**Hand-over note: visit to a harbour research institute**

They want a tracked underwater backhoe: a small excavator of the 5 t class with no cab, worked from the surface. In place of the bucket it carries a three-axis stage that moves an ultrasonic probe over piles and rubble. They start in a tiled test tank and go on to the harbour, so expect sea water, work outdoors and cloudy water. We would build two a year. This is a premium product: reliability comes before price.

What they need:

- Depth 20 m, IP68.
- Mass in air no more than 6 t. Their crane lifts it in and out on slings.
- Width no more than 2.3 m, cables aside.
- The probe must reach 4.8 m from the turning centre, and the upper part must turn all the way round.
- The arm's end carries 250 kg, tool included. Their other tools have two 45 mm pins, the second 170 mm ahead of and 170 mm above the first, in an opening of 176 mm between the ears. Ours must take them.
- The stage carries a 5 kg probe over 350 mm across and 150 mm in each of the other two directions, at 25 mm/s, and in steps of 1 mm while the machine stands still.
- It drives at 1.5 km/h, climbs a ramp of 1 in 5, and must not mark the tiles.
- The quay gives 400 V three-phase and 26 kW for everything.
- If power fails or the emergency stop is hit, every axis must stay where it is.
- The operator can't see the machine, so its posture and depth must be readable at the surface.
- Ashore, a fitter works from the machine. He needs a guarded place, screened from the boom.

**Design reasoning**

**What the brief loads**

The hard case is full reach in air, before the water helps. I estimate the boom with two cylinders at 360 kg and the arm with its cylinder and links at 210 kg. With 250 kg of tool centred 0.5 m beyond its pin, the moment at the boom foot is (360 × 1.3 + 210 × 3.15 + 250 × 4.6) × 9.81 = 22 kN m.

With the boom across the tracks, the machine tips about a track's centre, 0.8 m out. The overturning side is 360 × 0.85 + 210 × 2.7 + 250 × 4.15 = 1,910 kg m. Undercarriage (1,710 kg) and upper frame (2,480 kg) give 4,190 × 0.8 = 3,350 kg m, a margin of 1.75. That counts the upper frame's centre at the slew axis; a 560 kg slab at the tail helps hold it there. The margin shrinks on the ramp, so full side reach is for level ground. With the arm downhill on 1 in 5, and the two centres about 0.3 and 1.0 m up, the holding side is 1,710 × 0.73 + 2,480 × 0.59 = 2,710 kg m. Boom, arm and tool, 820 kg, hang out 0.22 m further, which makes 1,910 + 180 = 2,090 kg m and a margin of 1.3.

The operator can't see the slope, so the computer caps side reach by the gyro's tilt. It does this sum all the time from the stroke gauges, always with 250 kg of tool, and stops any move, driving too, that would take the overturning side past three quarters of the holding side. On 1 in 5 that keeps the tool about 0.3 m short of full reach. The masses in the sum are corrected when the machine is weighed.

**Where the power is made**

A pump on the quay would keep the machine light, but two oil-filled pressure hoses would drag on it and could spill into the harbour. Electric cylinders would each need a dry housing and a power cable. I put one oil-filled 22 kW motor on board, with a load-sensing pump of 63 cm³. At 1,450 rpm it gives about 87 L/min, and a power limiter holds it to 21 kW. Every heavy axis is then hydraulic, at 21 MPa with reliefs at 24.5 MPa.

The sealed 78 L tank needs room for oil to come and go. The rods displace 4.4 L and 40 K of warming adds about 3.2 L, so a 10 L spring compensator covers both.

**Tracks that spare the tiles**

Steel shoes would scratch, so the tracks are steel-corded rubber, 400 wide. The ramp takes 49 kN × 0.196 = 9.6 kN, plus about 5 kN of rolling resistance. Each drive gives 4 kN m at a pitch radius of 254 mm, or 15.7 kN, so two give 31 kN. At 2 km/h they take 67 L/min together.

The drive hangs from the inner wall alone, which is therefore 25 mm thick; the outer wall is 12.

**Turning**

A 17-tooth pinion runs in a ring of 102 teeth, so 1,700 N m becomes 10.2 kN m; I count on 9. Turning uphill on the ramp needs about 5 kN m, and the tool box's drag at full reach and 15 degrees a second about 1.5. The ring's seat and the slew drive's bore are milled in one set-up after welding, because they set the gears' centre distance. The ring stands on a drum of 660 that passes through the frame's top plate to its floor plate, so the two take the tilting moment in their planes.

A centre swivel passes oil to the tracks. The ring has no stop; the computer ends the turn at 180 degrees each way to spare the umbilical.

**Boom, arm and tool links**

The boom is 2,700 long and the arm 1,500. The arm stops 23 degrees short of straight, which still puts the tool pin 4.47 m out and the probe 5.4 m.

- **Boom, 100/55 cylinder:** pushes 165 kN. Its shortest lever, with the boom fully up, is 188 mm: 31 kN m against 22 needed.
- **Arm, 90/55:** pulls 84 kN on at least 152 mm, so 12.7 kN m against 5.9.
- **Tool, 75/45:** needs 1.2 kN m. At 59 kN of pull that takes an effective lever of 21 mm. The links give at least 83 mm, with the cylinder fully out, so about 5 kN m at worst.

If the whole 1,870 mm of the extended boom cylinder were only its 55 mm rod, it would buckle at 266 kN. The reliefs allow 192 kN. Boom and arm cylinders are cushioned over their last 50 mm outward.

Boom and arm are welded boxes of S355. Cast ends would save welds, but two machines a year don't pay for patterns. Plates are laser-cut, the boom's flanges rolled at the knee, and pin bores cut in line after welding, since welding moves them. Chromed 42CrMo4 pins run in bronze bushes. The tool joint follows the customer's pins: 45 mm, in a 176 mm opening.

**Why the arm doesn't scan**

Pins have 0.08 mm of play. Two at the boom cylinder make 0.16 mm on a lever of about 406 mm, which is 2 mm at the probe. So the arm stands still and three slides move the probe: 400 across, 200 fore and aft, 200 up and down. They run on stainless profile rails in milled lanes.

A Tr16x4 screw in an acetal nut gives about 330 N per N m at its worst friction. The fore-and-aft motor's 3.1 N m makes 1,020 N against the stage's 700 N when the tool points straight down. The others make 630 N. At 450 rpm each slide runs at 30 mm/s.

A tube loop under the stage keeps the probe off the ground: its underside is 57 mm below the probe's lowest point.

**Dry, oil-filled or flooded**

At 20 m the water presses with 0.2 MPa. Computer, gyro and valve driver sit in a round stainless vessel, where the 5 mm wall sees 0.2 × 300 / 10 = 6 MPa. The junction box has flat walls and a clear lid, so I fill it with oil at slightly over water pressure. Kept dry, its 12 mm acrylic lid would carry about 20 MPa for hours. The boom's box, deck posts and tool box flood and drain. Ten zinc anodes protect the metal; their life in sea water is to be worked out.

**Cables and hoses**

Three umbilical strands bring 400 V, 300 V DC and Ethernet; two floats hold them up. The stage has its own 48 V cable and coaxial line from the surface. Hoses climb the boom's back through welded guides. The hose to the boom cylinder's rod end hangs in a loop, so that the cylinder can swing down.

**Lifting, building and service**

Slings take two lugs at the tail and two on the boom. The left boom shackle sits behind the fitter's screen, so its pin is handed in from above; the 87 mm beside it are enough to draw it out by the 64 mm that it needs. Each tail lug stands 40 mm from its bolt. At twice the machine's weight, all on the tail, the 30 mm bar sees 49 kN × 40 / 13,200 mm³ = 149 MPa. The 12 mm floors, which take the load from the ballast's bolts, must be calculated before the first lift.

The order is track frame and running gear, swivel and ring, upper frame, slew drive, boom and arm, then the stage, which is built on the bench and pinned on as one. Power unit, tank, valve and vessel follow, and decks and guard close the machine. Lids open over tank and valve; hand holes reach the swivel's unions and the track adjusters' grease valves.

**Check against the brief**

- **Depth 20 m, IP68:** to be tested.
- **Mass under 6 t:** about 5.0 t by estimate; to be weighed.
- **Width under 2.3 m:** met, 2.08 m.
- **Reach 4.8 m and full turn:** met on level ground, 5.4 m and 180 degrees each way. On 1 in 5 the cap leaves about 5.1 m to the side, by calculation; on a steeper slope it may leave less than 4.8 m.
- **250 kg at the arm:** met by calculation for cylinder force, over the whole stroke of all three cylinders. Weld fatigue in boom and arm isn't shown yet, and needs a sum before release.
- **Tool pins:** met, 45 mm, the second 170 mm ahead and 170 mm above, with 172 mm bosses for the 176 mm opening.
- **Stage travel and speed:** met, 400 × 200 × 200 mm at 30 mm/s. In the last 12 mm to the right the probe's head overlaps the loop's tube, which leaves 388 mm clear.
- **5 kg probe:** met for drive force.
- **1 mm steps:** a quarter turn of the screw; play in the nut is to be tested.
- **1.5 km/h and ramp:** met by calculation. Marks on tiles: to be tested; if the black rubber smears in turns, the tracks need a non-marking compound.
- **26 kW:** met by calculation, once running, with up to about 160 m of umbilical; to be measured. The pump's limit of 21 kW gives 21 / 0.88 + 0.6 = 24.5 kW. At the motor's full 22 kW it would be 25.6 kW, and at 42 A, cores of 10 mm² would use up the last 0.4 kW in about 43 m. At the same loss per metre, the 1.5 kW left is enough for about 160 m. Heavy moves are slightly slower for it. Switched straight on, the motor would draw about six times its 42 A, so the console needs a soft starter, matched to the current that the quay allows.
- **Holding without power:** checks hold the cylinders, and disc brakes hold slew and tracks. The stage screws hold only while friction stays above 0.09; to be tested wet. If they slip, their motors need brakes.
- **Posture and depth:** met, by a stroke gauge on each cylinder, a slew encoder and a depth gauge.
- **Fitter's place:** met only with the machine locked off. He stands upright, with 2.04 m under the guard's bars; hoops 500 mm lower would make him stoop. The screen fills their whole side towards the boom, up to the top tube, since a hand could reach the boom through an open corner. The guard's front is open, and a hand can still reach round the front tube, so the console's lock comes first, and the screen must get a return round that tube.
- **Cost:** not costed.

Two more hazards stay open. The strokes let the tool reach the machine itself, and only the computer keeps it clear; it needs a second, independent cut-out. For the fitter's sake the surface console has a main switch that he locks off before he climbs aboard; movements are then tested without him. And fully forward, the tool box stands 134 mm ahead of the loop, so its front is unguarded until the loop is lengthened by more than that.

design.py (build123d, millimetres) builds the pieces and their assembly, and ends with product, the parts list, where each made piece names the folder of its shop programs. Its other words: bodies: what moves as one, the first standing still; joins: how the copies of a body hold; joints: a tree, each at 0 in the pose drawn; stops: copies that meet at the end of a range; loops: pins that close a linkage; couples: gears, screws, belts and cables; rolls: how it runs on the floor; cables: drawn only; order: each copy with the way it comes from, and how far; show: about six seconds of the product at work; along: threaded on before the wire is fixed; yearly: how many are made in a year; spec: the ratings, loads, sizes and flows of such a product; drives: what moves each axis; tools: tool points with their payload. Part 1 of 5:

FILE: design.py
"""Tracked underwater backhoe of the 5 t class, with a three-axis measuring stage in place of its bucket."""

from collections import defaultdict
from contextlib import contextmanager
from math import acos, atan2, cos, degrees, dist, hypot, pi, radians, sin, sqrt, tan

from build123d import *


# The origin lies on the floor under the slew axis; +y is forward, +x the machine's right.

# ---- Tracks: rubber track 400 x 72.5 x 76, inside
GAUGE, TRACK_W, TRACK_PITCH, SPROCKET_TEETH, STRAIGHT_LINKS = 1600, 400, 72.5, 22, 27
WHEELBASE = STRAIGHT_LINKS * TRACK_PITCH
WHEEL_R, BAND_T, TREAD_H, GUIDE_H, TOOTH_H = 238, 32, 22, 28, 16
WHEEL_Z = WHEEL_R + BAND_T + TREAD_H
SPROCKET_Y = -900
IDLER_Y = SPROCKET_Y + WHEELBASE
ROLLER_R = 60
ROLLERS = [(y, WHEEL_Z - WHEEL_R + ROLLER_R) for y in (-500, -130, 240, 610)] + [(60, WHEEL_Z + WHEEL_R - ROLLER_R)]
DRIVE_SPIGOT, DRIVE_PCD, SPROCKET_PCD, DRIVE_BOLTS = 190, 226, 270, 9
PILOT_PLAY = 0.1  # of a drive's spigot or a bearing's race in its machined seat
ROLLER_SHIM_T, YOKE_PLAY, RECOIL_STROKE, GREASE_VALVE_Y = 2, 1.5, 45, 670

# ---- Track frame
FRAME_T, INNER_WALL_T, CHANNEL_W, FRAME_LOW, FRAME_TOP, BOX_LOW = 12, 25, 180, 90, 372, 220
BULKHEAD_Y, IDLER_SLOT = 230, 60
LEG_X = GAUGE / 2 - CHANNEL_W / 2 - INNER_WALL_T
LEG_Y, WAIST_X, WAIST_Y = 600, 300, 430
DRUM_D, SEAT_T, SEAT_Z, SEAT_RING, SEAT_CUT = 660, 30, 573, (760, 556), 3  # the races' seats are milled this deep after welding
DRUM_WAY, DRUM_WAY_ANGLE = (90, 84), 25
VALVE_HOLE, BELLY_HOLE, BELLY_Y, BELLY_BOLTS, BELLY_T = (130, 80), (260, 150), 195, (290, 120), 6
ANODE_HOLES = 220
TRACK_ANODES = [(-315, 250), (425, 250)]

# ---- Slew ring and drive
MODULE, RING_TEETH, PINION_TEETH = 6, 102, 17
PINION_Y = -MODULE * (RING_TEETH - PINION_TEETH) / 2
INNER_PCD, OUTER_PCD, RING_BOLTS, RACE_D, RING_D, RING_H, OUTER_RACE_Z = 680, 800, 20, 736, 850, 80, 10
SLEW_SPIGOT, SLEW_PCD, SWIVEL_PCD = 160, 196, 150
SWIVEL_FLATS, SWIVEL_HEAD, SWIVEL_PORTS = 70, 60, 56
STAY_L, STAY_W, STAY_LIFT, STAY_SCREWS, STAY_PIN_D, STAY_SLOT_L = 250, 120, 2, (-14, 14), 12, 22

# ---- Upper frame and house
BASE_Z, BASE_T, BEAM_H, FLOOR_T = SEAT_Z + RING_H - SEAT_CUT, 25, 100, 12
BEAM_Z = BASE_Z + BASE_T
FLOOR_Z = BEAM_Z + BEAM_H + FLOOR_T
SKIRT_W, SKIRT_X, SKIRT_Y, SKIRT_CORNER_X, CORNER_ANGLE = 50, 1015, -1385, 410, 35
SKIRT_CORNER_Y = SKIRT_Y + (SKIRT_X - SKIRT_CORNER_X) * tan(radians(CORNER_ANGLE))
FRONT_Y = {-1: 1040, 1: 1200}
BAY_X, BAY_REAR, MAIN_BEAM_W = 280, -1050, 60
OUTRIGGER_Y = (-890, -420, 200)
DECK_Z, DECK_T, RAIL_T = 1450, 5, 10
POST_W, POST_H = 50, DECK_Z - DECK_T - RAIL_T - FLOOR_Z
DECK_X, DECK_REAR, DECK_CORNER_X, LEFT_DECK_Y, RIGHT_DECK_Y, STEP_X, STEP_Y = 990, -1260, 445, -150, 1130, 360, 390
DECK_CORNER_Y = DECK_REAR + (DECK_X - DECK_CORNER_X) * tan(radians(CORNER_ANGLE))
PANEL_T, PANEL_X = 4, 980
POST_X = PANEL_X - PANEL_T - POST_W / 2
POSTS = [(-POST_X, -185), (-315, -185), (-315, -1075), (315, -1075), (315, -380), (POST_X, -380), (POST_X, 460), (POST_X, 1085), (405, 1085), (405, 460)]
CORNER_POST_Y, SHELL_SCREWS, SHELL_WINDOW = -820, (100, 325, 550), (720, 460)
OVAL, OVAL_AT = (500, 280), (-765, -550)
SLOT, SLOT_AT = (380, 200), (700, -770)
LID_X, LID_W, LID_T, RIM_W, RIM_T = 660, 570, 4, 35, 10
LIDS = {"Tank": (740, 500), "Valve": (60, 740)}  # centre y, length
BAY_RIM_L, BAY_RIM_Y, BAY_RIM_W, BAY_RIM_T, BAY_BARS = 860, -595, 40, 4, (-310, -990)
BAY_SCREWS = [(BAY_X + 18, BAY_RIM_Y + k * 340) for k in (-1, 0, 1)]
REAR_SCREWS = [(380, -1225), (790, -975)]
DECK_SCREWS = {-1: [(960, -680), (960, -300), (800, -180), (480, -180)], 1: [(960, -680), (960, -480), (600, 1090), (780, 1090), *[(305, y) for y in range(-130, 351, 80)]]}
BOLLARD_AT, BOLLARD_D, BOLLARD_H = (630, -1035), 130, 100
BALLAST, BALLAST_Y, BALLAST_BOLT_X, BALLAST_SHIM_T = (560, 200), -1135, 245, 6
LIFT_BAR, LIFT_LUG_X, LIFT_BOLT_X, LIFT_EYE_H = (600, 110, 30), 245, 205, 55
MAT, MAT_AT = (500, 400, 8), (-660, 470)

# ---- Bent rod: width, height, bend radius, diameter
LID_HANDLE, BOX_HANDLE, HOSE_GUIDE, WIDE_HOSE_GUIDE = (440, 90, 40, 25), (430, 120, 60, 25), (80, 54, 18, 10), (162, 50, 18, 10)

# ---- Guard
GUARD_D, GUARD_WALL, GUARD_R, GUARD_Z = 50, 5, 150, 2850
GUARD_X, GUARD_Y, GUARD_FOOT = (-905, -135), (-70, 940), (95, 124, 20)
GUARD_BARS = [(340, GUARD_Z), (740, GUARD_Z), (GUARD_Y[0], 2020)]
GUARD_FOOT_X, GUARD_BOLT_X, GUARD_BOLT_Y = -12.5, -36, 42
GUARD_H = GUARD_Z - FLOOR_Z - GUARD_FOOT[2]

# ---- Pin joints
BIG_PIN, SMALL_PIN, PIN_PLAY, BUSH_WALL, BUSH_L = 50, 45, 0.08, 5, 44
BUSH_PRESS, BUSH_SHRINK = 0.09, 0.07  # pressing closes the bore to its nominal size
EYE_W, WIDE_W, FOOT_W, SHIM_T, END_PLAY = 56, 172, 226, 1.5, 0.5
BOSS_D, EYE_D, EYE_FLAT, SEAL_W = 90, 100, 42, 5
COLLAR_D, COLLAR_L, SPIGOT_D, SPIGOT_L, PIN_OVER = 80, 26, 65, 10, 4
LUG_T, LINK_T, LUG_R, WELD_PLAY, BOSS_PLAY = 20, 15, 55, 1, 0.6
GREASEWAY, GREASEWAY_Y, GREASE_SLANT = 80, 12, 40

# ---- Boom, arm and tool linkage, each in its own plane: u along the link, v above it
ARM_X, FOOT = 50, (350, 1100)
BOOM_L, BOOM_ANGLE, ARM_L, ARM_ANGLE = 2700, 43, 1500, -30
BOOM_TOP = [(-85, 54), (1200, 520), (2780, 55)]
BOOM_BOTTOM = [(-85, -105), (1200, 195), (2780, -93)]
BOOM_TOP_R, BOOM_BOTTOM_R, BOOM_SIDE_T, FLANGE_T, FLANGE_INSET = 600, 700, 10, 8, 10
BOOM_BAFFLES = {"Foot": 90, "Knee": 1010, "Belly": 1400, "Lug": 1650, "Tip": 2340}  # the middle three stand under the ends of the lugs
ARM_TOP, ARM_BOTTOM, ARM_INSIDE, ARM_SIDE_T = [(-95, 200), (1565, 62)], [(-95, -105), (1565, -62)], 134, 8
BOOM_RAM_BASE, BOOM_RAM_EYE = (550, 745), (1520, 25)
ARM_RAM_BASE, ARM_RAM_EYE, TOOL_RAM_BASE = (1350, 580), (-350, 260), (-40, 275)
IDLER_PIVOT, IDLER_L, PUSH_L, TOOL_PIN_2 = (1250, 0), 380, 410, (170, 170)
BACK_GUIDES, SIDE_GUIDES, ARM_GUIDES = (330, 720), (1350, 1770, 2190), ((350, 50), (950, 25))
GUIDE_SINK = 8
CROSS_WALL_Y, CROSS_WALL_T, SLING_EYE, ARM_WEB_U = 440, 30, (1080, 520), 200

# ---- Cylinders: bore, barrel outside, rod, piston thread, length closed, stroke
RAMS = {"Boom": (100, 120, 55, 39, 1160, 710), "Arm": (90, 110, 55, 36, 1150, 720), "Tool": (75, 90, 45, 30, 990, 600)}
WORKING_MPA, RELIEF_MPA = 21, 24.5
CAP_BACK, BARREL_START, CAP_FACE, GLAND_SPIGOT, GLAND_HEAD, RAM_FLANGE_L, RAM_FLANGE_RIM = 82, 92, 110, 40, 25, 25, 25
PISTON_L, PISTON_NOSE, PISTON_BODY, PISTON_THREAD, PISTON_LAND = 80, 14, 42, 54, 1  # the land is so much wider than the thread
MOUTH_RELIEF, LEAD_IN, WELD_LAND, WELD_BEVEL = 1.5, 6, 1.5, 30  # a side; the lead-ins slope 14 degrees
CORD, GROOVE_W, GROOVE_DEPTH, RAM_PLAY, GLAND_PLAY, GLAND_SCREWS, WELD_PREP, LOCK_SCREW_Z = 5.33, 7, 4.3, 0.6, 0.1, 8, 10, 8
PISTON_GROOVE, ROD_GROOVE, WIPER_GROOVE = (7.75, 6.3), (5, 8), (4, 5)  # depth from the running face, and width: the sections of ISO 7425-1, ISO 5597, ISO 6195
WEAR_GROOVE, GUIDE_GROOVE, LAND_GROOVE, LAND_CORD, WIPER_MOUTH = (1.5, 9.7), (1.5, 15), (2.1, 3.6), 2.62, 5.5
ROD_GUIDE_Z, ROD_SEAL_Z, WIPER_Z, GLAND_SEAL_Z = (-29.5, -10.5), 7, 20.5, -12
WEAR_RING_Z, PISTON_SEAL_Z, LAND_SEAL_Z = (21.5, 48.5), 35, 68
CUSHIONED = ("Boom", "Arm")  # at full stroke, where their leverage is least and the links swing fastest
CUSHION_D, CUSHION_L, CUSHION_PLAY, CUSHION_TAPER, CUSHION_ROOM = 60, 50, 0.15, (0.1, 25), 10  # the taper: a side, and its length; the room: before the spear's tip
NOSE_PLAY, NOSE_SEAL_Z, PORT_GROOVE, OIL_HOLES, OIL_HOLE_D, OIL_HOLE_Z = 0.05, -90, (4, 18), 4, 8, -46  # on a cushioned gland's nose
GAUGE_H, GAUGE_D, GAUGE_START, PLUNGER_D = 100, 28, 130, 14
COVER_W, COVER_T, COVER_H, COVER_FRONT, BRACKET_T = 200, 3, 138, 100, 12
COVER_SEAT, COVER_BOLTS = (150, 100), (110, 60)
LONG_COVER, SHORT_COVER = 960, 560

# ---- Stage, from the tool pin
STAGE_Z, STAGE_T, STAGE_X, STAGE_Y = -150, 15, 250, (60, 450)
LANE_DEPTH = 3  # each rail lies in a milled lane, against its shoulder
LOOP_D, LOOP_WALL, LOOP_X, LOOP_Y, LOOP_Z, LOOP_R, LOOP_BAR_Y, LOOP_POST_X = 40, 2, 740, (166, 1076), -371, 120, 361, 90
RAIL_W, RAIL_H, RAIL_PITCH, RUNNER_W, RUNNER_L, RUNNER_HOLES = 23, 18, 60, 48, 59, (35, 60)  # profile rail 25, low type
SLIDE_W, CARRIAGE_L, CARRIAGE_LOW, CARRIAGE_TOP, CARRIAGE_HOLES = 120, 120, 33, 73, (40, 100)
SCREW_X, SCREW_Y, SCREW_D, LEAD, NUT_D, NUT_L = -38, 53, 16, 4, 32, 36
BLOCK_W, BLOCK_H, BLOCK_T, BLOCK_SCREW_X, MOTOR_SCREW_X, BUSH_FLANGE = 60, 70, 25, 18, 20, (24, 3)
SLIDES = {"Y": (200, 50, 160), "X": (400, 145, 160), "Z": (200, 170, 20)}  # travel, where the carriage stands, the motor's neck
Y_SLIDE_X, Y_SLIDE_START, X_SLIDE_START, X_SLIDE_Y, BED_T, SPINE_T = 178, 95, -360, 440, 30, 20
X_RAILS, CROSS_REAR, CROSS_HOLES, CROSS_HOLES_X = (0, -90), -120, (120, 100), -40  # across the X slide
TOOL_BOX, TOOL_BOX_Y, TOOL_BOX_TOP, HOOD_T, BOX_SIDE_T = (570, 570, 510), 510, 210, 3, 6
Z_SLIDE_Y, Z_SLIDE_TOP, Z_PAD_X, Z_PAD_T = 810, 120, (-74, 32), 12
ANGLE_T, GUSSET_T, BRACKET_W, BRACKET_H, PROBE_ARM_W, PROBE_SHELF, PROBE_OUT, FRONT_SEAT = 8, 6, 190, 155, 70, 90, 240, (190, 58)
DISC_ANODE, BASE_ANODES, BED_ANODE, SPINE_ANODE = (70, 25), [(-125, 250), (125, 250)], (-310, 395), (0, 100)
SPINE_HOLES = [(x, z) for x in (-70, 70) for z in (70, 130)]
PULSER_PLUGS, REAR_WAY, SIDE_WAY = range(-100, 101, 40), (170, 5), (160, 60)
PULSER_HOLES = [(y, z) for y in (-110, 110) for z in (-60, 60)]

# ---- Power and control
MOTOR_AT, MOTOR_FEET, MOTOR_AXIS = (-540, -700), (280, 300), 170
TANK_AT, TANK, TANK_T, TANK_FEET = (660, 748), (410, 370, 550), 6, (456, 300)
TANK_TOP_T, MANHOLE_D, MANHOLE_RING, MANHOLE_PCD, MANHOLE_BOLTS = 8, 250, (330, 20), 302, 12
SUCTION, RETURN, MAKE_UP, CASE_DRAIN, TANK_DRAIN = (-150, 70), (150, 420), (-150, 480), (-150, 300), (150, 25)  # in the tank's rear wall
FILTER_L, SUCTION_SOCKET, SUCTION_THREAD = 200, (60, 50), 47.803  # G1 1/2
VALVE_AT, VALVE_FEET = (660, 60), (320, 400)
JUNCTION_AT, JUNCTION, JUNCTION_FEET, GLAND_PITCH = (700, -560), (280, 200, 130), (370, 150), 70
COMPENSATOR_AT, COMPENSATOR_FEET, TANK_COMPENSATOR_AT, TANK_COMPENSATOR_FEET = (430, -600), 140, (660, 425), (190, 190)
GASKET_T, GASKET_SQUEEZE, GASKET_W, LID_SLEEVE_D = 4, 0.8, 8, 10
EARTH_LUG_T, EARTH_LUG_L, EARTH_LUG_H, LOCK_WASHER_T = 1, 12, 16, 0.7
RAIL_EARTH, JUNCTION_EARTH, FLOOR_EARTH, VESSEL_EARTH, BASE_EARTH = (105, -45), (185, 0), (940, -560), (105, 150), (155, -350)
VESSEL_AT, VESSEL_D, VESSEL_WALL, VESSEL_H, VESSEL_FLANGE_D, VESSEL_PCD = (50, -570), 300, 5, 380, 345, 320
VESSEL_PLAY, VESSEL_EYES, VESSEL_VENT = 0.3, [(-128, 0), (128, 0)], (0, 128)
VESSEL_FEET, MOUNT_H, PILLAR_L, PILLAR_PCD, TRAY_D, TRAY_T = (270, 270), 25, 100, 240, 270, 3
CONNECTOR_PCD, CONNECTORS = 180, 7
BOARD, BOARD_AT, BOARD_HOLES, STANDOFF_L = (160, 100, 1.6), (0, 50), (150, 90), 9
BOARD_PLUGS = {"supply": (-70, -22), "link": (68, -24), "coils": (8, 41), "gauges": (-20, -42)}
UNITS = {"Power supply": ((0, 50), (160, 90, 55)), "Gyro": ((-20, -55), (70, 80, 60)), "Computer": ((-15, -55), (120, 80, 40))}
LEAK_SWITCH_AT, TRAY_WAY = (-90, -55), (92, -55)
BAY_ANODES = [(-215, -330), (-215, -800)]

# ---- Afloat and overhead
FLOAT_D, FLOATS, UMBILICAL_TIE = 400, [(980, 815, 3450), (895, 1020, 3800)], (1050, 660, 3230)
FLOAT_EYE = -FLOAT_D / 2 - 18
HOOK_BLOCK, SHEAVE_D, SHEAVE_X, FALL_TOP, BRIDLE = (15, -245, 3900), 360, 81.5, 5200, (110, -475, 1860)

UP, DOWN, AHEAD, BACK, RIGHT, LEFT = (0, 0, 1), (0, 0, -1), (0, 1, 0), (0, -1, 0), (1, 0, 0), (-1, 0, 0)
STANDING = (Align.CENTER, Align.CENTER, Align.MIN)
CLEAR = {3: 3.4, 4: 4.5, 5: 5.5, 6: 6.6, 8: 9, 10: 11, 12: 13.5, 16: 17.5, 20: 22}
PITCH = {3: 0.5, 4: 0.7, 5: 0.8, 6: 1, 8: 1.25, 10: 1.5, 12: 1.75, 16: 2, 20: 2.5}


# ================================================================ Geometry


def polar(r, angle, centre=(0, 0)):
    return centre[0] + r * cos(radians(angle)), centre[1] + r * sin(radians(angle))


def heading(a, b):
    return degrees(atan2(b[1] - a[1], b[0] - a[0]))


def turned_by(point, angle, origin=(0, 0)):
    return polar(hypot(*point), heading((0, 0), point) + angle, origin)


def circle_of(pcd, count, start=0, centre=(0, 0)):
    return [polar(pcd / 2, start + 360 * k / count, centre) for k in range(count)]


def corners_of(size, centre=(0, 0)):
    return [(centre[0] + a * size[0] / 2, centre[1] + b * size[1] / 2) for a, b in ((-1, -1), (1, -1), (1, 1), (-1, 1))]


def border_of(size, counts, centre=(0, 0)):
    """Evenly spaced places round a rectangle."""
    return [(centre[0] + size[0] * (i / counts[0] - 0.5), centre[1] + size[1] * (j / counts[1] - 0.5))
            for i in range(counts[0] + 1) for j in range(counts[1] + 1) if i in (0, counts[0]) or j in (0, counts[1])]


def beside(line, by):
    """The polyline moved to its left."""
    ways = [heading(a, b) for a, b in zip(line, line[1:])]
    pairs = [(a, (b - a + 180) % 360 - 180) for a, b in zip(ways[:1] + ways, ways + ways[-1:])]
    return [polar(by / cos(radians(turn / 2)), a + turn / 2 + 90, p) for p, (a, turn) in zip(line, pairs)]


def height_at(line, u):
    a, b = next((pair for pair in zip(line, line[1:]) if u <= pair[1][0]), line[-2:])
    return a[1] + (b[1] - a[1]) * (u - a[0]) / (b[0] - a[0])


def between(line, start, end):
    return [(start, height_at(line, start)), *[p for p in line[1:-1] if start < p[0] < end], (end, height_at(line, end))]


def corner_angle(a, b, opposite):
    return degrees(acos((a * a + b * b - opposite * opposite) / (2 * a * b)))


def fork_gap(width):
    return width + 2 * (SHIM_T + END_PLAY)


# ================================================================ Sketches and features


def outline(corners):
    """A polygon of corners (x, y) or (x, y, radius)."""
    area = sum(a[0] * b[1] - b[0] * a[1] for a, b in zip(corners, corners[1:] + corners[:1]))
    with BuildSketch() as sketch:
        Polygon(*[c[:2] for c in (corners if area > 0 else corners[::-1])], align=None)
        for x, y, radius in (c for c in corners if len(c) == 3):
            fillet(sketch.vertices().sort_by_distance((x, y, 0))[0], radius)
    return sketch.sketch


def rectangle(size, radius=0, centre=(0, 0)):
    return outline([(*c, radius) if radius else c for c in corners_of(size, centre)])


def wrapped(discs):
    """The outline that a string takes round discs (x, y, radius), given anticlockwise."""
    runs = []
    for a, b in zip(discs, discs[1:] + discs[:1]):
        way = heading(a, b) - degrees(acos((a[2] - b[2]) / dist(a[:2], b[:2])))
        runs.append((polar(a[2], way, a), polar(b[2], way, b)))
    with BuildSketch() as sketch:
        with BuildLine():
            for (start, end), (following, _) in zip(runs, runs[1:] + runs[:1]):
                run = Line(start, end)
                if dist(end, following) > 1e-6:
                    TangentArc(end, following, tangent=run % 1)
        make_face()
    return sketch.sketch


def folded(line, t, radius):
    """The section of a sheet whose middle follows the line, with this inside radius at each bend."""
    left, right = beside(line, t / 2), beside(line, -t / 2)
    for k in range(1, len(line) - 1):
        to_left = (heading(line[k], line[k + 1]) - heading(line[k - 1], line[k])) % 360 < 180
        left[k], right[k] = (*left[k], radius + t * (not to_left)), (*right[k], radius + t * to_left)
    return outline(right + left[::-1])


def dogbone(length, end_r, waist):
    with BuildSketch() as sketch:
        with Locations((0, 0), (length, 0)):
            Circle(end_r)
        Rectangle(length, waist, align=(Align.MIN, Align.CENTER))
        fillet([v for v in sketch.vertices() if abs(abs(v.Y) - waist / 2) < 1e-6], end_r)
    return sketch.sketch


def gear(teeth, tip_r, root_r, backlash, start):
    """An involute outline; with a negative backlash it is the room inside a ring gear."""
    pitch_r = MODULE * teeth / 2
    base_r = pitch_r * cos(radians(20))
    involute = lambda r: degrees(tan(acos(min(base_r / r, 1))) - acos(min(base_r / r, 1)))
    half = lambda r: degrees((pi * MODULE - 2 * backlash) / (4 * pitch_r)) + involute(pitch_r) - involute(r)
    low = max(root_r, base_r)
    radii, edges = [low + (tip_r - low) * k / 4 for k in range(5)], []
    for at in (start + 360 * k / teeth for k in range(teeth)):
        for side in (-1, 1):
            edges.append(Edge.make_spline([Vector(polar(r, at + side * half(r))) for r in radii]))
            if low > root_r:
                edges.append(Edge.make_line(polar(root_r, at + side * half(low)), polar(low, at + side * half(low))))
        edges.append(Edge.make_line(polar(tip_r, at - half(tip_r)), polar(tip_r, at + half(tip_r))))
        edges.append(Edge.make_line(polar(root_r, at + half(low)), polar(root_r, at + 360 / teeth - half(low))))
    return Face(Wire(edges))


def turn(profile):
    """Revolves a profile of (radius, z) about Z."""
    revolve(Plane.XZ * outline(profile), Axis.Z)


def holes(d, spots):
    """Through holes along Z."""
    with Locations(*[s[:2] for s in spots]):
        Cylinder(d / 2, 4000, mode=Mode.SUBTRACT)


def drill(d, depth, spots, way=DOWN):
    with Locations(*[Plane(origin=s, z_dir=way) for s in spots]):
        Cylinder(d / 2, depth, align=STANDING, mode=Mode.SUBTRACT)


def stub(d, length, spots, way=UP):
    with Locations(*[Plane(origin=s, z_dir=way) for s in spots]):
        Cylinder(d / 2, length, align=STANDING)


def block(low, high, mode=Mode.ADD):
    with Locations(low):
        Box(*[b - a for a, b in zip(low, high)], align=Align.MIN, mode=mode)


def window(sketch):
    extrude(sketch, 200, both=True, mode=Mode.SUBTRACT)


def level(z, spots):
    return [(x, y, z) for x, y in spots]


def plate(sketch, t, *drilled):
    """A flat piece, with through holes as (diameter, places)."""
    with BuildPart() as piece:
        extrude(sketch, t, dir=UP)
        for d, spots in drilled:
            holes(d, spots)
    return piece.part


def disc(d):
    with BuildSketch() as sketch:
        Circle(d / 2)
    return sketch.sketch


def oblong(size, centre):
    """A slot that lies along y."""
    with BuildSketch() as sketch:
        with Locations(centre):
            SlotOverall(*size, rotation=90)
    return sketch.sketch


def box_section(w, h, wall):
    with BuildSketch() as sketch:
        RectangleRounded(w, h, 1.5 * wall)
        RectangleRounded(w - 2 * wall, h - 2 * wall, wall / 2, mode=Mode.SUBTRACT)
    return sketch.sketch


def ring(outside, inside, length):
    with BuildPart() as piece:
        Cylinder(outside / 2, length, align=STANDING)
        Hole(inside / 2)
    return piece.part


def hoop(width, height, radius, d, wall=0):
    """A U of tube or rod that stands on z = 0, along x."""
    with BuildPart() as piece:
        with BuildLine() as path:
            FilletPolyline((0, 0, 0), (0, 0, height), (width, 0, height), (width, 0, 0), radius=radius)
        with BuildSketch():
            Circle(d / 2)
            if wall:
                Circle(d / 2 - wall, mode=Mode.SUBTRACT)
        sweep(path=path.line)
    return piece.part


def coped_tube(d, wall, length, ends):
    """A tube along Z between the axes of the tubes that it meets, which lie along X."""
    short = round(sqrt(d * d / 4 - (d / 2 - wall) ** 2)) + 1
    start, end = short * (0 in ends), length - short * (length in ends)
    with BuildPart() as piece:
        stub(d, end - start, [(0, 0, start)])
        Hole(d / 2 - wall, 2 * length)
        drill(d, 2 * d, [(-d, 0, z) for z in ends], RIGHT)
    return piece.part


# ================================================================ Track frame


def side_wall(rear):
    top_y, top_z = ROLLERS[-1]
    nose, slot = IDLER_Y + 70, IDLER_SLOT / 2
    return outline([*rear, (nose - 170, FRAME_LOW, 60), (nose, WHEEL_Z - 90, 20), (nose, WHEEL_Z - slot), (IDLER_Y - 150, WHEEL_Z - slot, 8), (IDLER_Y - 150, WHEEL_Z + slot, 8),
                    (nose, WHEEL_Z + slot), (nose, FRAME_TOP + 10, 20), (top_y + 110, FRAME_TOP + 10, 30), (top_y + 35, top_z + 28, 25), (top_y - 35, top_z + 28, 25), (top_y - 110, FRAME_TOP + 10, 30)])


def make_inner_wall():
    rear = [(SPROCKET_Y + 300, FRAME_TOP + 10, 60), (SPROCKET_Y + 100, WHEEL_Z + 150, 60), (SPROCKET_Y - 150, WHEEL_Z + 150, 130), (SPROCKET_Y - 150, WHEEL_Z - 150, 130), (SPROCKET_Y + 280, FRAME_LOW, 60)]
    return plate(side_wall(rear), INNER_WALL_T, (CLEAR[16], ROLLERS), (DRIVE_SPIGOT, [(SPROCKET_Y, WHEEL_Z)]), (CLEAR[12], circle_of(DRIVE_PCD, DRIVE_BOLTS, 0, (SPROCKET_Y, WHEEL_Z))))


def make_outer_wall():
    rear = [(SPROCKET_Y + 290, FRAME_TOP + 10, 30), (SPROCKET_Y + 290, FRAME_LOW, 30)]
    with BuildPart() as piece:
        extrude(side_wall(rear), FRAME_T, dir=UP)
        window(rectangle(VALVE_HOLE, 25, (GREASE_VALVE_Y, WHEEL_Z)))  # hand hole for the track adjuster's grease valve
        holes(CLEAR[16], ROLLERS)
        holes(10, [(y + k * ANODE_HOLES / 2, z) for y, z in TRACK_ANODES for k in (-1, 1)])
    return piece.part


def make_side_roof():
    return plate(outline([(k * CHANNEL_W / 2, y) for k, y in ((-1, SPROCKET_Y + 310), (1, SPROCKET_Y + 310), (1, IDLER_Y - 290), (-1, IDLER_Y - 290))]), FRAME_T)


def make_recoil_bulkhead():
    return plate(outline([(k * CHANNEL_W / 2, z - WHEEL_Z) for k, z in ((-1, 200), (1, 200), (1, FRAME_TOP - FRAME_T), (-1, FRAME_TOP - FRAME_T))]), LUG_T, (CLEAR[20], [(0, 0)]))


WAIST = [(-LEG_X, LEG_Y), (-WAIST_X, WAIST_Y), (WAIST_X, WAIST_Y), (LEG_X, LEG_Y)]


def centre_plate():
    front = [WAIST[0], (*WAIST[1], 60), (*WAIST[2], 60), WAIST[3]]
    return outline(front + [(c[0], -c[1], *c[2:]) for c in front[::-1]])


def make_centre_floor():
    with BuildPart() as piece:
        extrude(centre_plate(), FRAME_T, dir=UP)
        holes(12, circle_of(SWIVEL_PCD, 4, 45))
        holes(60, corners_of((800, 500)))
        for y in (-BELLY_Y, BELLY_Y):
            window(rectangle(BELLY_HOLE, 40, (0, y)))  # hand hole for the swivel's unions and bolts
            holes(10, corners_of(BELLY_BOLTS, (0, y)))
    return piece.part


def make_belly_cover():
    return plate(rectangle((BELLY_HOLE[0] + 60, BELLY_HOLE[1] + 30), 20), BELLY_T, (CLEAR[10], corners_of(BELLY_BOLTS)), (30, [(0, 0)]))


def make_centre_top():
    return plate(centre_plate(), FRAME_T, seats(DRUM_D, [(0, 0)]))


def make_centre_web():
    height = FRAME_TOP - BOX_LOW - 2 * FRAME_T
    with BuildPart() as piece:
        extrude(folded(between(beside(WAIST, -22), 3 - LEG_X, LEG_X - 3), FRAME_T, 25), height, dir=UP)
        drill(80, 80, [(x, WAIST_Y + 20, height / 2) for x in (-150, 150)], BACK)  # ways for the travel hoses
    return piece.part


DRUM_H = SEAT_Z + SEAT_CUT - SEAT_T - BOX_LOW - FRAME_T
DRUM_WAY_Z = (FRAME_TOP - BOX_LOW) / 2 - FRAME_T


def make_ring_drum():
    """It stands on the floor plate and passes through the top plate, so that the two take the tilting moment in their planes."""
    spread = 2 * tan(DRUM_WAY[0] / (DRUM_D - FRAME_T))
    with BuildPart() as piece:
        Cylinder(DRUM_D / 2, DRUM_H, align=STANDING)
        Hole(DRUM_D / 2 - FRAME_T)
        block((-0.5, 0, 0), (0.5, DRUM_D, DRUM_H), Mode.SUBTRACT)  # root gap of the seam
        for k in (-1, 1):  # ways for the travel hoses; rolling fans their sides
            way = Plane.XZ.rotated((0, 0, k * DRUM_WAY_ANGLE))
            loft([way.offset(r) * rectangle((r * spread, DRUM_WAY[1]), 10, (0, DRUM_WAY_Z)) for r in (DRUM_D / 2 - 20, DRUM_D / 2 + 5)], mode=Mode.SUBTRACT)
    return piece.part


INNER_SEAT, OUTER_SEAT = (RACE_D, SEAT_RING[1] + 40), (RING_D, RACE_D - 12)  # outside, which is the race's pilot, and inside


def make_ring_seat():
    with BuildPart() as piece:
        add(ring(*SEAT_RING, SEAT_T))
        add(Pos(0, 0, SEAT_T - SEAT_CUT) * ring(*INNER_SEAT, SEAT_CUT), mode=Mode.SUBTRACT)
        holes(16, circle_of(INNER_PCD, RING_BOLTS))
        holes(CLEAR[8], circle_of(SEAT_RING[1] + 20, 4, 45))  # it is screwed down by these while it is milled
    return piece.part


# ================================================================ Running gear, bought


def track_stations(offset):
    """A place on the inner face for each link, this far along it, with y pointing outward."""
    links, top = STRAIGHT_LINKS + SPROCKET_TEETH // 2, []
    for s in (k + offset for k in range(links)):
        way = 90 - 360 * max(s - STRAIGHT_LINKS, 0) / SPROCKET_TEETH
        top.append((polar(WHEEL_R, way, (min(s, STRAIGHT_LINKS) * TRACK_PITCH, 0)), way))
    return [Location((*at, 0), (0, 0, way - 90)) for at, way in top + [((WHEELBASE - x, -y), way + 180) for (x, y), way in top]]


def make_track():
    tread = outline([(-23, BAND_T - 8), (23, BAND_T - 8), (13, BAND_T + TREAD_H), (-13, BAND_T + TREAD_H)]).face()
    guide = outline([(-20, 8), (-8, -GUIDE_H), (8, -GUIDE_H), (20, 8)]).face()
    pocket = outline([(-16, -2), (16, -2), (6.5, TOOTH_H + 1), (-6.5, TOOTH_H + 1)]).face()  # between two steel cores, on which the sprocket's teeth push
    row = lambda shape, width, z, offset: [Solid.extrude(Pos(0, 0, z) * link * shape, (0, 0, width)) for link in track_stations(offset)]
    lugs = row(tread, TRACK_W / 2 - 34, 4 - TRACK_W / 2, 0) + row(tread, TRACK_W / 2 - 34, 30, 0.5) + row(guide, 22, -48, 0.5) + row(guide, 22, 26, 0.5)
    with BuildPart() as piece:
        with BuildSketch():
            with Locations((WHEELBASE / 2, 0)):
                SlotCenterToCenter(WHEELBASE, 2 * (WHEEL_R + BAND_T))
                SlotCenterToCenter(WHEELBASE, 2 * WHEEL_R, mode=Mode.SUBTRACT)
        extrude(amount=TRACK_W / 2, both=True)
        add(row(pocket, 40, -20, 0), mode=Mode.SUBTRACT)
    return piece.part.fuse(*lugs)


def make_sprocket():
    step = 360 / SPROCKET_TEETH
    teeth = [polar(r, 90 + step * (k + f)) for k in range(SPROCKET_TEETH) for r, f in ((WHEEL_R, -0.2), (WHEEL_R + TOOTH_H, -0.08), (WHEEL_R + TOOTH_H, 0.08), (WHEEL_R, 0.2))]
    with BuildPart() as piece:
        extrude(outline(teeth), 16, both=True)
        drill(400, 16, [(0, 0, 16)])
        holes(230.4, [(0, 0)])
        holes(CLEAR[12], circle_of(SPROCKET_PCD, DRIVE_BOLTS))
    return piece.part


def make_travel_motor():
    flange, spigot = -CHANNEL_W / 2, (DRIVE_SPIGOT - PILOT_PLAY) / 2
    with BuildPart() as piece:
        turn([(0, -230), (70, -230), (80, -220), (80, -130), (spigot, -120), (spigot, flange), (128, flange), (128, flange + 24), (80, flange + 24), (80, 60), (0, 60)])
        stub(30, 25, [(60, y, -190) for y in (-25, 25)], RIGHT)
        stub(18, 25, [(60, 0, -150)], RIGHT)  # case drain
        drill(12, 22, level(flange, circle_of(DRIVE_PCD, DRIVE_BOLTS)), UP)
    return piece.part


def make_travel_hub():
    with BuildPart() as piece:
        turn([(0, 60.5), (80.05, 60.5), (80.05, -65.5), (122, -65.5), (122, -40), (150, -40), (150, -16), (115, -16), (115, 125), (105, 135), (40, 135), (40, 140), (0, 140)])
        drill(12, 24, level(-16, circle_of(SPROCKET_PCD, DRIVE_BOLTS)))
    return piece.part


AXLE_END = CHANNEL_W / 2 - ROLLER_SHIM_T


def make_roller_axle():
    half = AXLE_END
    with BuildPart() as piece:
        turn([(0, -half), (22, -half), (22, 8 - half), (17.5, 8 - half), (17.5, half - 8), (22, half - 8), (22, half), (0, half)])
        for side in (-1, 1):
            drill(16, 30, [(0, 0, side * half)], (0, 0, -side))
    return piece.part


def make_roller():
    half = [(17.55, AXLE_END - 8.5), (ROLLER_R - 4, AXLE_END - 8.5), (ROLLER_R, AXLE_END - 12), (ROLLER_R, 54), (28, 50)]
    with BuildPart() as piece:
        turn(half + [(r, -z) for r, z in half[::-1]])
    return piece.part


def make_roller_shim():
    """Its thickness is chosen to suit the gap between the welded walls."""
    return ring(44, CLEAR[16], ROLLER_SHIM_T)


def make_idler_yoke():
    inside = CHANNEL_W / 2 - YOKE_PLAY
    with BuildPart() as piece:
        block((-290, -45, -inside), (45, 45, inside))
        block((-260, -45, -60), (45, 45, 60), Mode.SUBTRACT)
        block((-70, 0.3 - IDLER_SLOT / 2, -inside - FRAME_T), (45, IDLER_SLOT / 2 - 0.3, -inside))
        block((-70, 0.3 - IDLER_SLOT / 2, inside), (45, IDLER_SLOT / 2 - 0.3, inside + FRAME_T))
        stub(50, 120, [(0, 0, -60)])
        drill(12, 24, [(-290, 0, z) for z in (-72, 72)], RIGHT)
    return piece.part


def make_idler():
    half = [(25.05, 59.5), (55, 59.5), (60, 12), (WHEEL_R - 45, 12), (WHEEL_R - 35, 18), (WHEEL_R, 18)]
    with BuildPart() as piece:
        turn(half + [(r, -z) for r, z in half[::-1]])
    return piece.part


RECOIL_L = IDLER_Y - 290 - BULKHEAD_Y - LUG_T
RECOIL_MOUTH = RECOIL_L - 12 - RECOIL_STROKE


def make_recoil_unit():
    """Grease cylinder and preloaded spring, on its tie rod. Its grease valve points to +x."""
    coils = [p for z in range(30, 330, 36) for p in ((36, z), (56, z + 4), (56, z + 22), (36, z + 26))]
    valve = (30, 0, GREASE_VALVE_Y - BULKHEAD_Y - LUG_T)
    with BuildPart() as piece:
        turn([(0, -45), (10, -45), (10, 0), (58, 0), (58, 20), (36, 20), *coils, (36, 364), (58, 364), (58, 384), (34, 384), (34, RECOIL_MOUTH), (0, RECOIL_MOUTH)])
        drill(40, 2 * RECOIL_STROKE + 5, [(0, 0, RECOIL_MOUTH)])
        extrude(Plane(valve, z_dir=RIGHT) * hexagon(19), 24)
        stub(6.5, 36, [valve], RIGHT)
    return piece.part


def make_recoil_piston():
    with BuildPart() as piece:
        block((-86, -36, RECOIL_L - 12), (86, 36, RECOIL_L))
        stub(39.9, 2 * RECOIL_STROKE, [(0, 0, RECOIL_L - 12)], DOWN)
        holes(CLEAR[12], [(-72, 0), (72, 0)])
    return piece.part


def make_anode():
    with BuildPart() as piece:
        extrude(rectangle((ANODE_HOLES + 30, 30), 8), 8)
        extrude(rectangle((ANODE_HOLES - 50, 70), 20), 32, taper=8)
        holes(CLEAR[10], [(-ANODE_HOLES / 2, 0), (ANODE_HOLES / 2, 0)])
    return piece.part


def make_disc_anode():
    d, t = DISC_ANODE
    with BuildPart() as piece:
        turn([(CLEAR[8] / 2, 0), (d / 2, 0), (d / 2 - 3, t, 6), (12, t), (12, t - 10), (CLEAR[8] / 2, t - 10)])
    return piece.part


# ================================================================ Slew, bought


def make_inner_race():
    pitch_r, race = MODULE * RING_TEETH / 2, (RACE_D - PILOT_PLAY) / 2
    with BuildPart() as piece:
        turn([(0, 0), (race - 1, 0), (race, 1), (race, 32), (race + 8, 40), (race, 48), (race, 65), (0, 65)])
        extrude(gear(RING_TEETH, pitch_r + 1.25 * MODULE, pitch_r - 0.8 * MODULE, -0.4, -90), 65, dir=UP, mode=Mode.SUBTRACT)
        holes(CLEAR[16], circle_of(INNER_PCD, RING_BOLTS))
        drill(26, 18, level(65, circle_of(INNER_PCD, RING_BOLTS)))
    return piece.part


def make_outer_race():
    race, outside = RACE_D / 2 + 0.05, (RING_D - PILOT_PLAY) / 2
    with BuildPart() as piece:
        turn([(race, OUTER_RACE_Z), (outside, OUTER_RACE_Z), (outside, RING_H - 1), (outside - 1, RING_H), (race, RING_H), (race, 48), (race + 8, 40), (race, 32)])
        holes(CLEAR[16], circle_of(OUTER_PCD, RING_BOLTS, 9))
    return piece.part


def make_slew_motor():
    spigot = (SLEW_SPIGOT - PILOT_PLAY) / 2
    with BuildPart() as piece:
        turn([(25.05, -BASE_T), (spigot - 2, -BASE_T), (spigot, 2 - BASE_T), (spigot, 0), (115, 0), (115, 22), (78, 22), (78, 90), (84, 96), (84, 200), (68, 206), (68, 320), (0, 320), (0, 80), (25.05, 80)])
        block((-60, -55, 320), (60, 55, 375))
        stub(30, 20, [(60, y, 348) for y in (-25, 25)], RIGHT)
        stub(18, 20, [(x, 55, 348) for x in (-25, 25)], AHEAD)  # case drain in, brake release
        stub(18, 20, [(-60, -35, 348)], LEFT)  # case drain out
        drill(CLEAR[12], 22, level(22, circle_of(SLEW_PCD, 8, 22.5)))
    return piece.part


def make_slew_pinion():
    pitch_r = MODULE * PINION_TEETH / 2
    with BuildPart() as piece:
        extrude(Pos(0, 0, SEAT_Z + 7 - BEAM_Z) * gear(PINION_TEETH, pitch_r + MODULE, pitch_r - 1.25 * MODULE, 0.2, -90), 60, dir=UP)
        stub(50, 119.5, [(0, 0, -40)])
    return piece.part


SWIVEL_H = BEAM_Z - BOX_LOW - FRAME_T


def make_swivel_body():
    with BuildPart() as piece:
        turn([(0, 0), (92, 0), (92, 18), (58, 18), (58, 300), (42.05, 300), (42.05, 40), (0, 40)])
        stub(26, 22, [(x, -48, z) for x in (-18, 18) for z in (50, 85)], BACK)
        stub(16, 22, [(x, -48, 118) for x in (-18, 18)], BACK)  # case drains
        holes(CLEAR[12], circle_of(SWIVEL_PCD, 4, 45))
    return piece.part


def make_swivel_spindle():
    top = SWIVEL_H + SWIVEL_HEAD
    with BuildPart() as piece:
        stub(84, top - 40.5, [(0, 0, 40.5)])
        for x in (-SWIVEL_FLATS / 2 - 10, SWIVEL_FLATS / 2):
            block((x, -42, SWIVEL_H + STAY_LIFT), (x + 10, 42, SWIVEL_H + STAY_LIFT + FRAME_T + 0.5), Mode.SUBTRACT)
        stub(24, 22, level(top, circle_of(SWIVEL_PORTS, 4, 45)))
        stub(12, 22, [(0, 0, top)])  # the encoder's plug
        stub(14, 22, [(0, -34, top)])  # case drain
    return piece.part


def make_swivel_stay():
    """A torque arm that turns the spindle, and so the slew encoder, with the upper frame. Two set screws lock its fork on the spindle's flats;
    its far end slides on a pin, so that the swivel bears no side load. The pin's play is 0.01 degree."""
    flat, edge = SWIVEL_FLATS / 2, STAY_W / 2
    with BuildPart() as piece:
        extrude(outline([(-edge, -40, 8), (edge, -40, 8), (edge, 70, 20), (22, STAY_L + 28, 10), (-22, STAY_L + 28, 10), (-edge, 70, 20)]), FRAME_T, dir=UP)
        window(outline([(-flat, -50), (flat + 0.5, -50), (flat + 0.5, 48, 9), (-flat, 48, 9)]))
        window(oblong((STAY_SLOT_L, STAY_PIN_D), (0, STAY_L)))
        drill(8, edge - flat, [(edge, y, FRAME_T / 2) for y in STAY_SCREWS], LEFT)
    return piece.part


def make_stay_pin():
    with BuildPart() as piece:
        turn([(0, -16), (5, -16), (5, 0), (STAY_PIN_D / 2 - 0.02, 0), (STAY_PIN_D / 2 - 0.02, 16), (9, 16), (9, 25), (0, 25)])
        extrude(Pos(0, 0, 25) * hexagon(6), 5, dir=DOWN, mode=Mode.SUBTRACT)
    return piece.part


# ================================================================ Upper frame


def make_base_plate():
    """The outer race's seat and the slew drive's bore are cut in one set-up: they set the gears' centre distance."""
    anodes = [(x, y + k * ANODE_HOLES / 2) for x, y in BAY_ANODES for k in (-1, 1)]
    with BuildPart() as piece:
        extrude(outline([(-440, -1000, 40), (440, -1000, 40), (440, 500, 40), (-440, 500, 40)]), BASE_T, dir=UP)
        add(ring(*OUTER_SEAT, SEAT_CUT), mode=Mode.SUBTRACT)
        holes(100, [(0, 0)])
        holes(80, [(50, -880)])
        holes(SLEW_SPIGOT, [(0, PINION_Y)])
        holes(16, circle_of(OUTER_PCD, RING_BOLTS, 9))
        holes(12, circle_of(SLEW_PCD, 8, 22.5, (0, PINION_Y)))
        holes(10, [(0, STAY_L)] + anodes + corners_of(VESSEL_FEET, VESSEL_AT))
        holes(6, [BASE_EARTH])
    return piece.part


def make_boom_tower():
    return plate(wrapped([(-100, BEAM_Z, 0), (490, BEAM_Z, 0), (490, 900, 0), (*FOOT, 85), (-100, BEAM_Z + BEAM_H, 0)]), LUG_T, (SPIGOT_D + WELD_PLAY, [FOOT]), (110, [(170, 800)]))


def make_tower_wall():
    return plate(rectangle((fork_gap(FOOT_W), 190), centre=(0, 95)), CROSS_WALL_T)


def make_boom_ram_lug():
    y, z = BOOM_RAM_BASE
    return plate(wrapped([(CROSS_WALL_Y, BEAM_Z, 0), (490, BEAM_Z, 0), (y, z, LUG_R), (CROSS_WALL_Y, z + LUG_R + 10, 0)]), LUG_T, (SPIGOT_D + WELD_PLAY, [BOOM_RAM_BASE]))


def beam(length, w=SKIRT_W, mitres=(0, 0)):
    """Box section along Z; a mitre lengthens its +x side."""
    ends = [tan(radians(m)) * w for m in mitres]
    with BuildPart() as piece:
        extrude(Pos(0, 0, -w) * box_section(w, BEAM_H, 4), length + 2 * w)
        extrude(Plane.XZ * outline([(-w, ends[0]), (w, -ends[0]), (w, length + ends[1]), (-w, length - ends[1])]), BEAM_H, both=True, mode=Mode.INTERSECT)
    return piece.part


REAR_MITRE, SIDE_MITRE = CORNER_ANGLE / 2, (90 - CORNER_ANGLE) / 2
BEAM_START, OUTRIGGER_START = SKIRT_Y + SKIRT_W / 2, BAY_X + MAIN_BEAM_W
TOWER_X = ARM_X - fork_gap(FOOT_W) / 2 - LUG_T


def make_rear_skirt():
    return beam(2 * SKIRT_CORNER_X, mitres=(REAR_MITRE, REAR_MITRE))


def make_corner_skirt():
    return beam((SKIRT_X - SKIRT_CORNER_X) / cos(radians(CORNER_ANGLE)), mitres=(REAR_MITRE, SIDE_MITRE))


def make_left_skirt():
    return beam(FRONT_Y[-1] - SKIRT_CORNER_Y, mitres=(SIDE_MITRE, 0))


def make_right_skirt():
    return beam(FRONT_Y[1] - SKIRT_CORNER_Y, mitres=(SIDE_MITRE, 0))


def make_left_beam():
    return beam(FRONT_Y[-1] - BEAM_START, MAIN_BEAM_W)


def make_right_beam():
    return beam(FRONT_Y[1] - BEAM_START, MAIN_BEAM_W)


def make_outrigger():
    return beam(SKIRT_X - SKIRT_W / 2 - OUTRIGGER_START)


def make_floor_arm():
    return beam(BAY_X + TOWER_X)


def floor_outline(side, inner):
    edge = beside([(0, SKIRT_Y), (SKIRT_CORNER_X, SKIRT_Y), (SKIRT_X, SKIRT_CORNER_Y), (SKIRT_X, FRONT_Y[side] - 10)], 10 - SKIRT_W / 2)
    return outline([(side * c[0], *c[1:]) for c in edge + inner + [(BAY_X + 10, BAY_REAR + 40, 20), (0, BAY_REAR + 40)]])


GUARD_BOLTS = [(x + GUARD_BOLT_X, y + k * GUARD_BOLT_Y) for x in GUARD_X for y in GUARD_Y for k in (-1, 1)]


def make_left_floor():
    inner = [(95, FRONT_Y[-1] - 10, 10), (95, GUARD_Y[0] - 75, 10), (BAY_X + 10, GUARD_Y[0] - 75, 20)]
    return plate(floor_outline(-1, inner), FLOOR_T, (CLEAR[20], [(-BALLAST_BOLT_X, BALLAST_Y)]), (12, corners_of(MOTOR_FEET, MOTOR_AT) + GUARD_BOLTS))


def make_right_floor():
    feet = corners_of(TANK_FEET, TANK_AT) + corners_of(VALVE_FEET, VALVE_AT) + corners_of(JUNCTION_FEET, JUNCTION_AT)
    feet += corners_of(TANK_COMPENSATOR_FEET, TANK_COMPENSATOR_AT) + [(COMPENSATOR_AT[0], COMPENSATOR_AT[1] + k * COMPENSATOR_FEET / 2) for k in (-1, 1)]
    return plate(floor_outline(1, [(BAY_X + 10, FRONT_Y[1] - 10)]), FLOOR_T, (CLEAR[20], [(BALLAST_BOLT_X, BALLAST_Y)]), (10, feet), (6, [FLOOR_EARTH]))


def make_floor_mat():
    return plate(rectangle(MAT[:2], 20), MAT[2])


def make_deck_post():
    with BuildPart() as piece:
        extrude(box_section(POST_W, POST_W, 4), POST_H)
        drill(9, 5, [(0, -POST_W / 2, z) for z in (40, POST_H - 40)], AHEAD)  # it floods and drains
    return piece.part


def make_corner_post():
    with BuildPart() as piece:
        extrude(box_section(POST_W, POST_W, 8), POST_H)
        drill(8, 9, [(POST_W / 2, 0, z) for z in SHELL_SCREWS], LEFT)
    return piece.part


def make_rear_shell():
    edge = [(DECK_CORNER_X, DECK_REAR), (DECK_X, DECK_CORNER_Y), (DECK_X, CORNER_POST_Y + 25)]
    middle = beside([(-x, y) for x, y in edge[::-1]] + edge, DECK_X - PANEL_X + PANEL_T / 2)
    with BuildPart() as piece:
        extrude(Pos(0, 0, 2) * folded(middle, PANEL_T, 6), POST_H - 4, dir=UP)
        drill(CLEAR[8], 2 * DECK_X, [(-DECK_X, CORNER_POST_Y, z) for z in SHELL_SCREWS], RIGHT)
        extrude(Plane.XZ.offset(-DECK_REAR - 30) * rectangle(SHELL_WINDOW, 40, (0, POST_H / 2)), 40, mode=Mode.SUBTRACT)
        drill(40, 40, [(x, DECK_REAR - 10, 50) for x in (-340, 340)], AHEAD)  # drains
    return piece.part


def make_side_panel():
    with BuildPart() as piece:
        extrude(outline([(CORNER_POST_Y + 30, 0), (1110, 0), (1110, POST_H), (CORNER_POST_Y + 30, POST_H)]), PANEL_T)
        for start, end in ((-760, -430), (-320, 400)):
            window(rectangle((end - start, POST_H - 200), 60, ((start + end) / 2, POST_H / 2)))
    return piece.part


def make_front_panel():
    with BuildPart() as piece:
        extrude(folded([(PANEL_X, 1112), (378, 1112), (378, 435)], PANEL_T, 6), POST_H, dir=UP)
    return piece.part

def deck_outline(side):
    front = [(DECK_X, RIGHT_DECK_Y, 20), (STEP_X, RIGHT_DECK_Y, 20), (STEP_X, STEP_Y, 10), (BAY_X, STEP_Y, 10)] if side > 0 else [(DECK_X, LEFT_DECK_Y, 20), (BAY_X, LEFT_DECK_Y, 10)]
    return outline([(side * c[0], *c[1:]) for c in [(0, DECK_REAR), (DECK_CORNER_X, DECK_REAR, 20), (DECK_X, DECK_CORNER_Y, 20), *front, (BAY_X, BAY_REAR, 10), (0, BAY_REAR)]])


def deck_screws(side, spots=None):
    return [(side * x, y) for x, y in spots or REAR_SCREWS + DECK_SCREWS[side]]


def lid_screws(name, centre=(0, 0)):
    return border_of((LID_W - RIM_W, LIDS[name][1] - RIM_W), (4, round(LIDS[name][1] / 130)), centre)


def lid_opening(name, centre=(0, 0)):
    return rectangle((LID_W - 2 * RIM_W, LIDS[name][1] - 2 * RIM_W), 12, centre)


def deck(side, t, screw_d, openings):
    with BuildPart() as piece:
        extrude(deck_outline(side), t, dir=UP)
        for opening in openings:
            window(opening)
        holes(screw_d, deck_screws(side) + deck_screws(side, BAY_SCREWS))
        holes(CLEAR[20], [(side * LIFT_BOLT_X, BALLAST_Y)])
        if side > 0:
            holes(CLEAR[16], [BOLLARD_AT])
            for name, (y, _) in LIDS.items():
                window(lid_opening(name, (LID_X, y)))
                holes(screw_d, lid_screws(name, (LID_X, y)))
    return piece.part


def make_left_deck():
    return deck(-1, DECK_T, CLEAR[10], [oblong(OVAL, OVAL_AT)])


def make_right_deck():
    return deck(1, DECK_T, CLEAR[10], [oblong(SLOT, SLOT_AT)])


def make_left_deck_frame():
    return deck(-1, RAIL_T, 10, [outline([(-345, -215, 20), (-920, -215, 20), (-920, -850, 20), (-480, -1160, 20), (-345, -1040, 20)])])


def make_right_deck_frame():
    return deck(1, RAIL_T, 10, [outline([(345, -345, 20), (920, -345, 20), (920, -850, 20), (745, -975, 20), (345, -975, 20)])])


def lid(name):
    return plate(rectangle((LID_W, LIDS[name][1]), 10), LID_T, (CLEAR[10], lid_screws(name)))


def lid_rim(name):
    with BuildPart() as piece:
        extrude(rectangle((LID_W, LIDS[name][1]), 10), RIM_T)
        window(lid_opening(name))
        holes(CLEAR[10], lid_screws(name))
    return piece.part


def make_tank_lid():
    return lid("Tank")


def make_valve_lid():
    return lid("Valve")


def make_tank_lid_rim():
    return lid_rim("Tank")


def make_valve_lid_rim():
    return lid_rim("Valve")


def make_lid_handle():
    return hoop(*LID_HANDLE)


def bay_angle(length):
    w, t = BAY_RIM_W, BAY_RIM_T
    with BuildPart() as piece:
        extrude(outline([(0, 0), (w, 0), (w, t), (t, t), (t, w), (0, w)]), length / 2, both=True)
    return piece.part


def make_bay_rim():
    with BuildPart() as piece:
        add(bay_angle(BAY_RIM_L))
        drill(CLEAR[10], BAY_RIM_T, [(x - BAY_X + BAY_RIM_T + 1, 0, y - BAY_RIM_Y) for x, y in BAY_SCREWS], AHEAD)
    return piece.part


def make_bay_bar():
    return bay_angle(2 * (BAY_X - BAY_RIM_T - 1))


def make_ballast():
    """It is set down on the tail and pushed in under the deck frames. The lift passes through it, from the bar's bolts to the floors' beside the main beams."""
    height = POST_H - BALLAST_SHIM_T
    with BuildPart() as piece:
        extrude(rectangle((BALLAST[0], height), 10, (0, height / 2)), BALLAST[1])
        for x, y, way in ((BALLAST_BOLT_X, 0, AHEAD), (LIFT_BOLT_X, height, BACK)):
            drill(20, 50, [(k * x, y, BALLAST[1] / 2) for k in (-1, 1)], way)
    return piece.part


def make_ballast_shim():
    """Its thickness is chosen to suit the gap over the flame-cut ballast."""
    return plate(rectangle((120, 160), 5), BALLAST_SHIM_T, (CLEAR[20] + 2, [(0, 0)]))


def make_lifting_bar():
    """Each lug stands beside a bolt: at twice the machine's weight the bar bears half its yield stress."""
    return plate(rectangle(LIFT_BAR[:2], 15), LIFT_BAR[2], (CLEAR[20], [(-LIFT_BOLT_X, 0), (LIFT_BOLT_X, 0)]))


def make_lifting_lug():
    return plate(wrapped([(-45, 0, 0), (45, 0, 0), (0, LIFT_EYE_H, 36)]), LUG_T, (21, [(0, LIFT_EYE_H)]))


def make_shackle():
    """Its eyes lie along Z and its bow towards +y."""
    with BuildPart() as piece:
        add(hoop(44, 85, 21, 18).moved(Plane((0, 0, -22), x_dir=UP, z_dir=AHEAD).location))
        stub(40, 21, [(0, 0, -32), (0, 0, 11)])
        holes(20, [(0, 0)])
        drill(21, 21, [(0, 0, 32)])
    return piece.part


def make_shackle_pin():
    with BuildPart() as piece:
        turn([(0, -32), (10, -32), (10, 32), (15, 32), (15, 38), (0, 38)])
        block((-11, -4, 38), (11, 4, 56))
    return piece.part


def make_eye_bolt():
    with BuildPart() as piece:
        turn([(0, -17), (5, -17), (5, 0), (12.5, 0), (10, 7), (0, 7)])
        with Locations(Plane.YZ * Pos(0, 22.5)):
            Torus(17.5, 5)
    return piece.part


def make_wide_hose_guide():
    return hoop(*WIDE_HOSE_GUIDE)


def make_hose_guide():
    return hoop(*HOSE_GUIDE)


def make_umbilical_bollard():
    r, h = BOLLARD_D / 2, BOLLARD_H
    with BuildPart() as piece:
        turn([(0, 0), (r - 15, 0), (r - 15, h - 50), (r, h - 35), (r, h, 25), (0, h)])
        drill(16, 30, [(0, 0, 0)], UP)
    return piece.part


# ================================================================ Guard


def make_guard_hoop():
    return hoop(GUARD_Y[1] - GUARD_Y[0], GUARD_H, GUARD_R, GUARD_D, GUARD_WALL)


def make_guard_bar():
    span = GUARD_X[1] - GUARD_X[0]
    return coped_tube(GUARD_D, GUARD_WALL, span, (0, span))


def make_guard_foot():
    return plate(rectangle(GUARD_FOOT[:2], 10, (GUARD_FOOT_X, 0)), GUARD_FOOT[2], (CLEAR[12], [(GUARD_BOLT_X, k * GUARD_BOLT_Y) for k in (-1, 1)]), (20, [(0, 0)]))


def make_guard_shield():
    span = GUARD_Y[1] - GUARD_Y[0] - GUARD_D
    top, corner = GUARD_H - GUARD_D / 2, GUARD_R - GUARD_D / 2 + WELD_PLAY  # it fills the hoop, and its corners follow the bends
    return plate(outline([(0, 40), (span, 40), (span, top, corner), (0, top, corner)]), PANEL_T)


# ================================================================ Pin joints


def pin_length(width, cheek):
    return fork_gap(width) + 2 * (cheek + COLLAR_L + PIN_OVER)


def grease_outlet(d, half):
    """Where the slanted outlet leaves the pin, and where it meets the greaseway."""
    return Vector(0, -d / 2, half - GREASEWAY - GREASE_SLANT), Vector(0, GREASEWAY_Y, half - GREASEWAY)
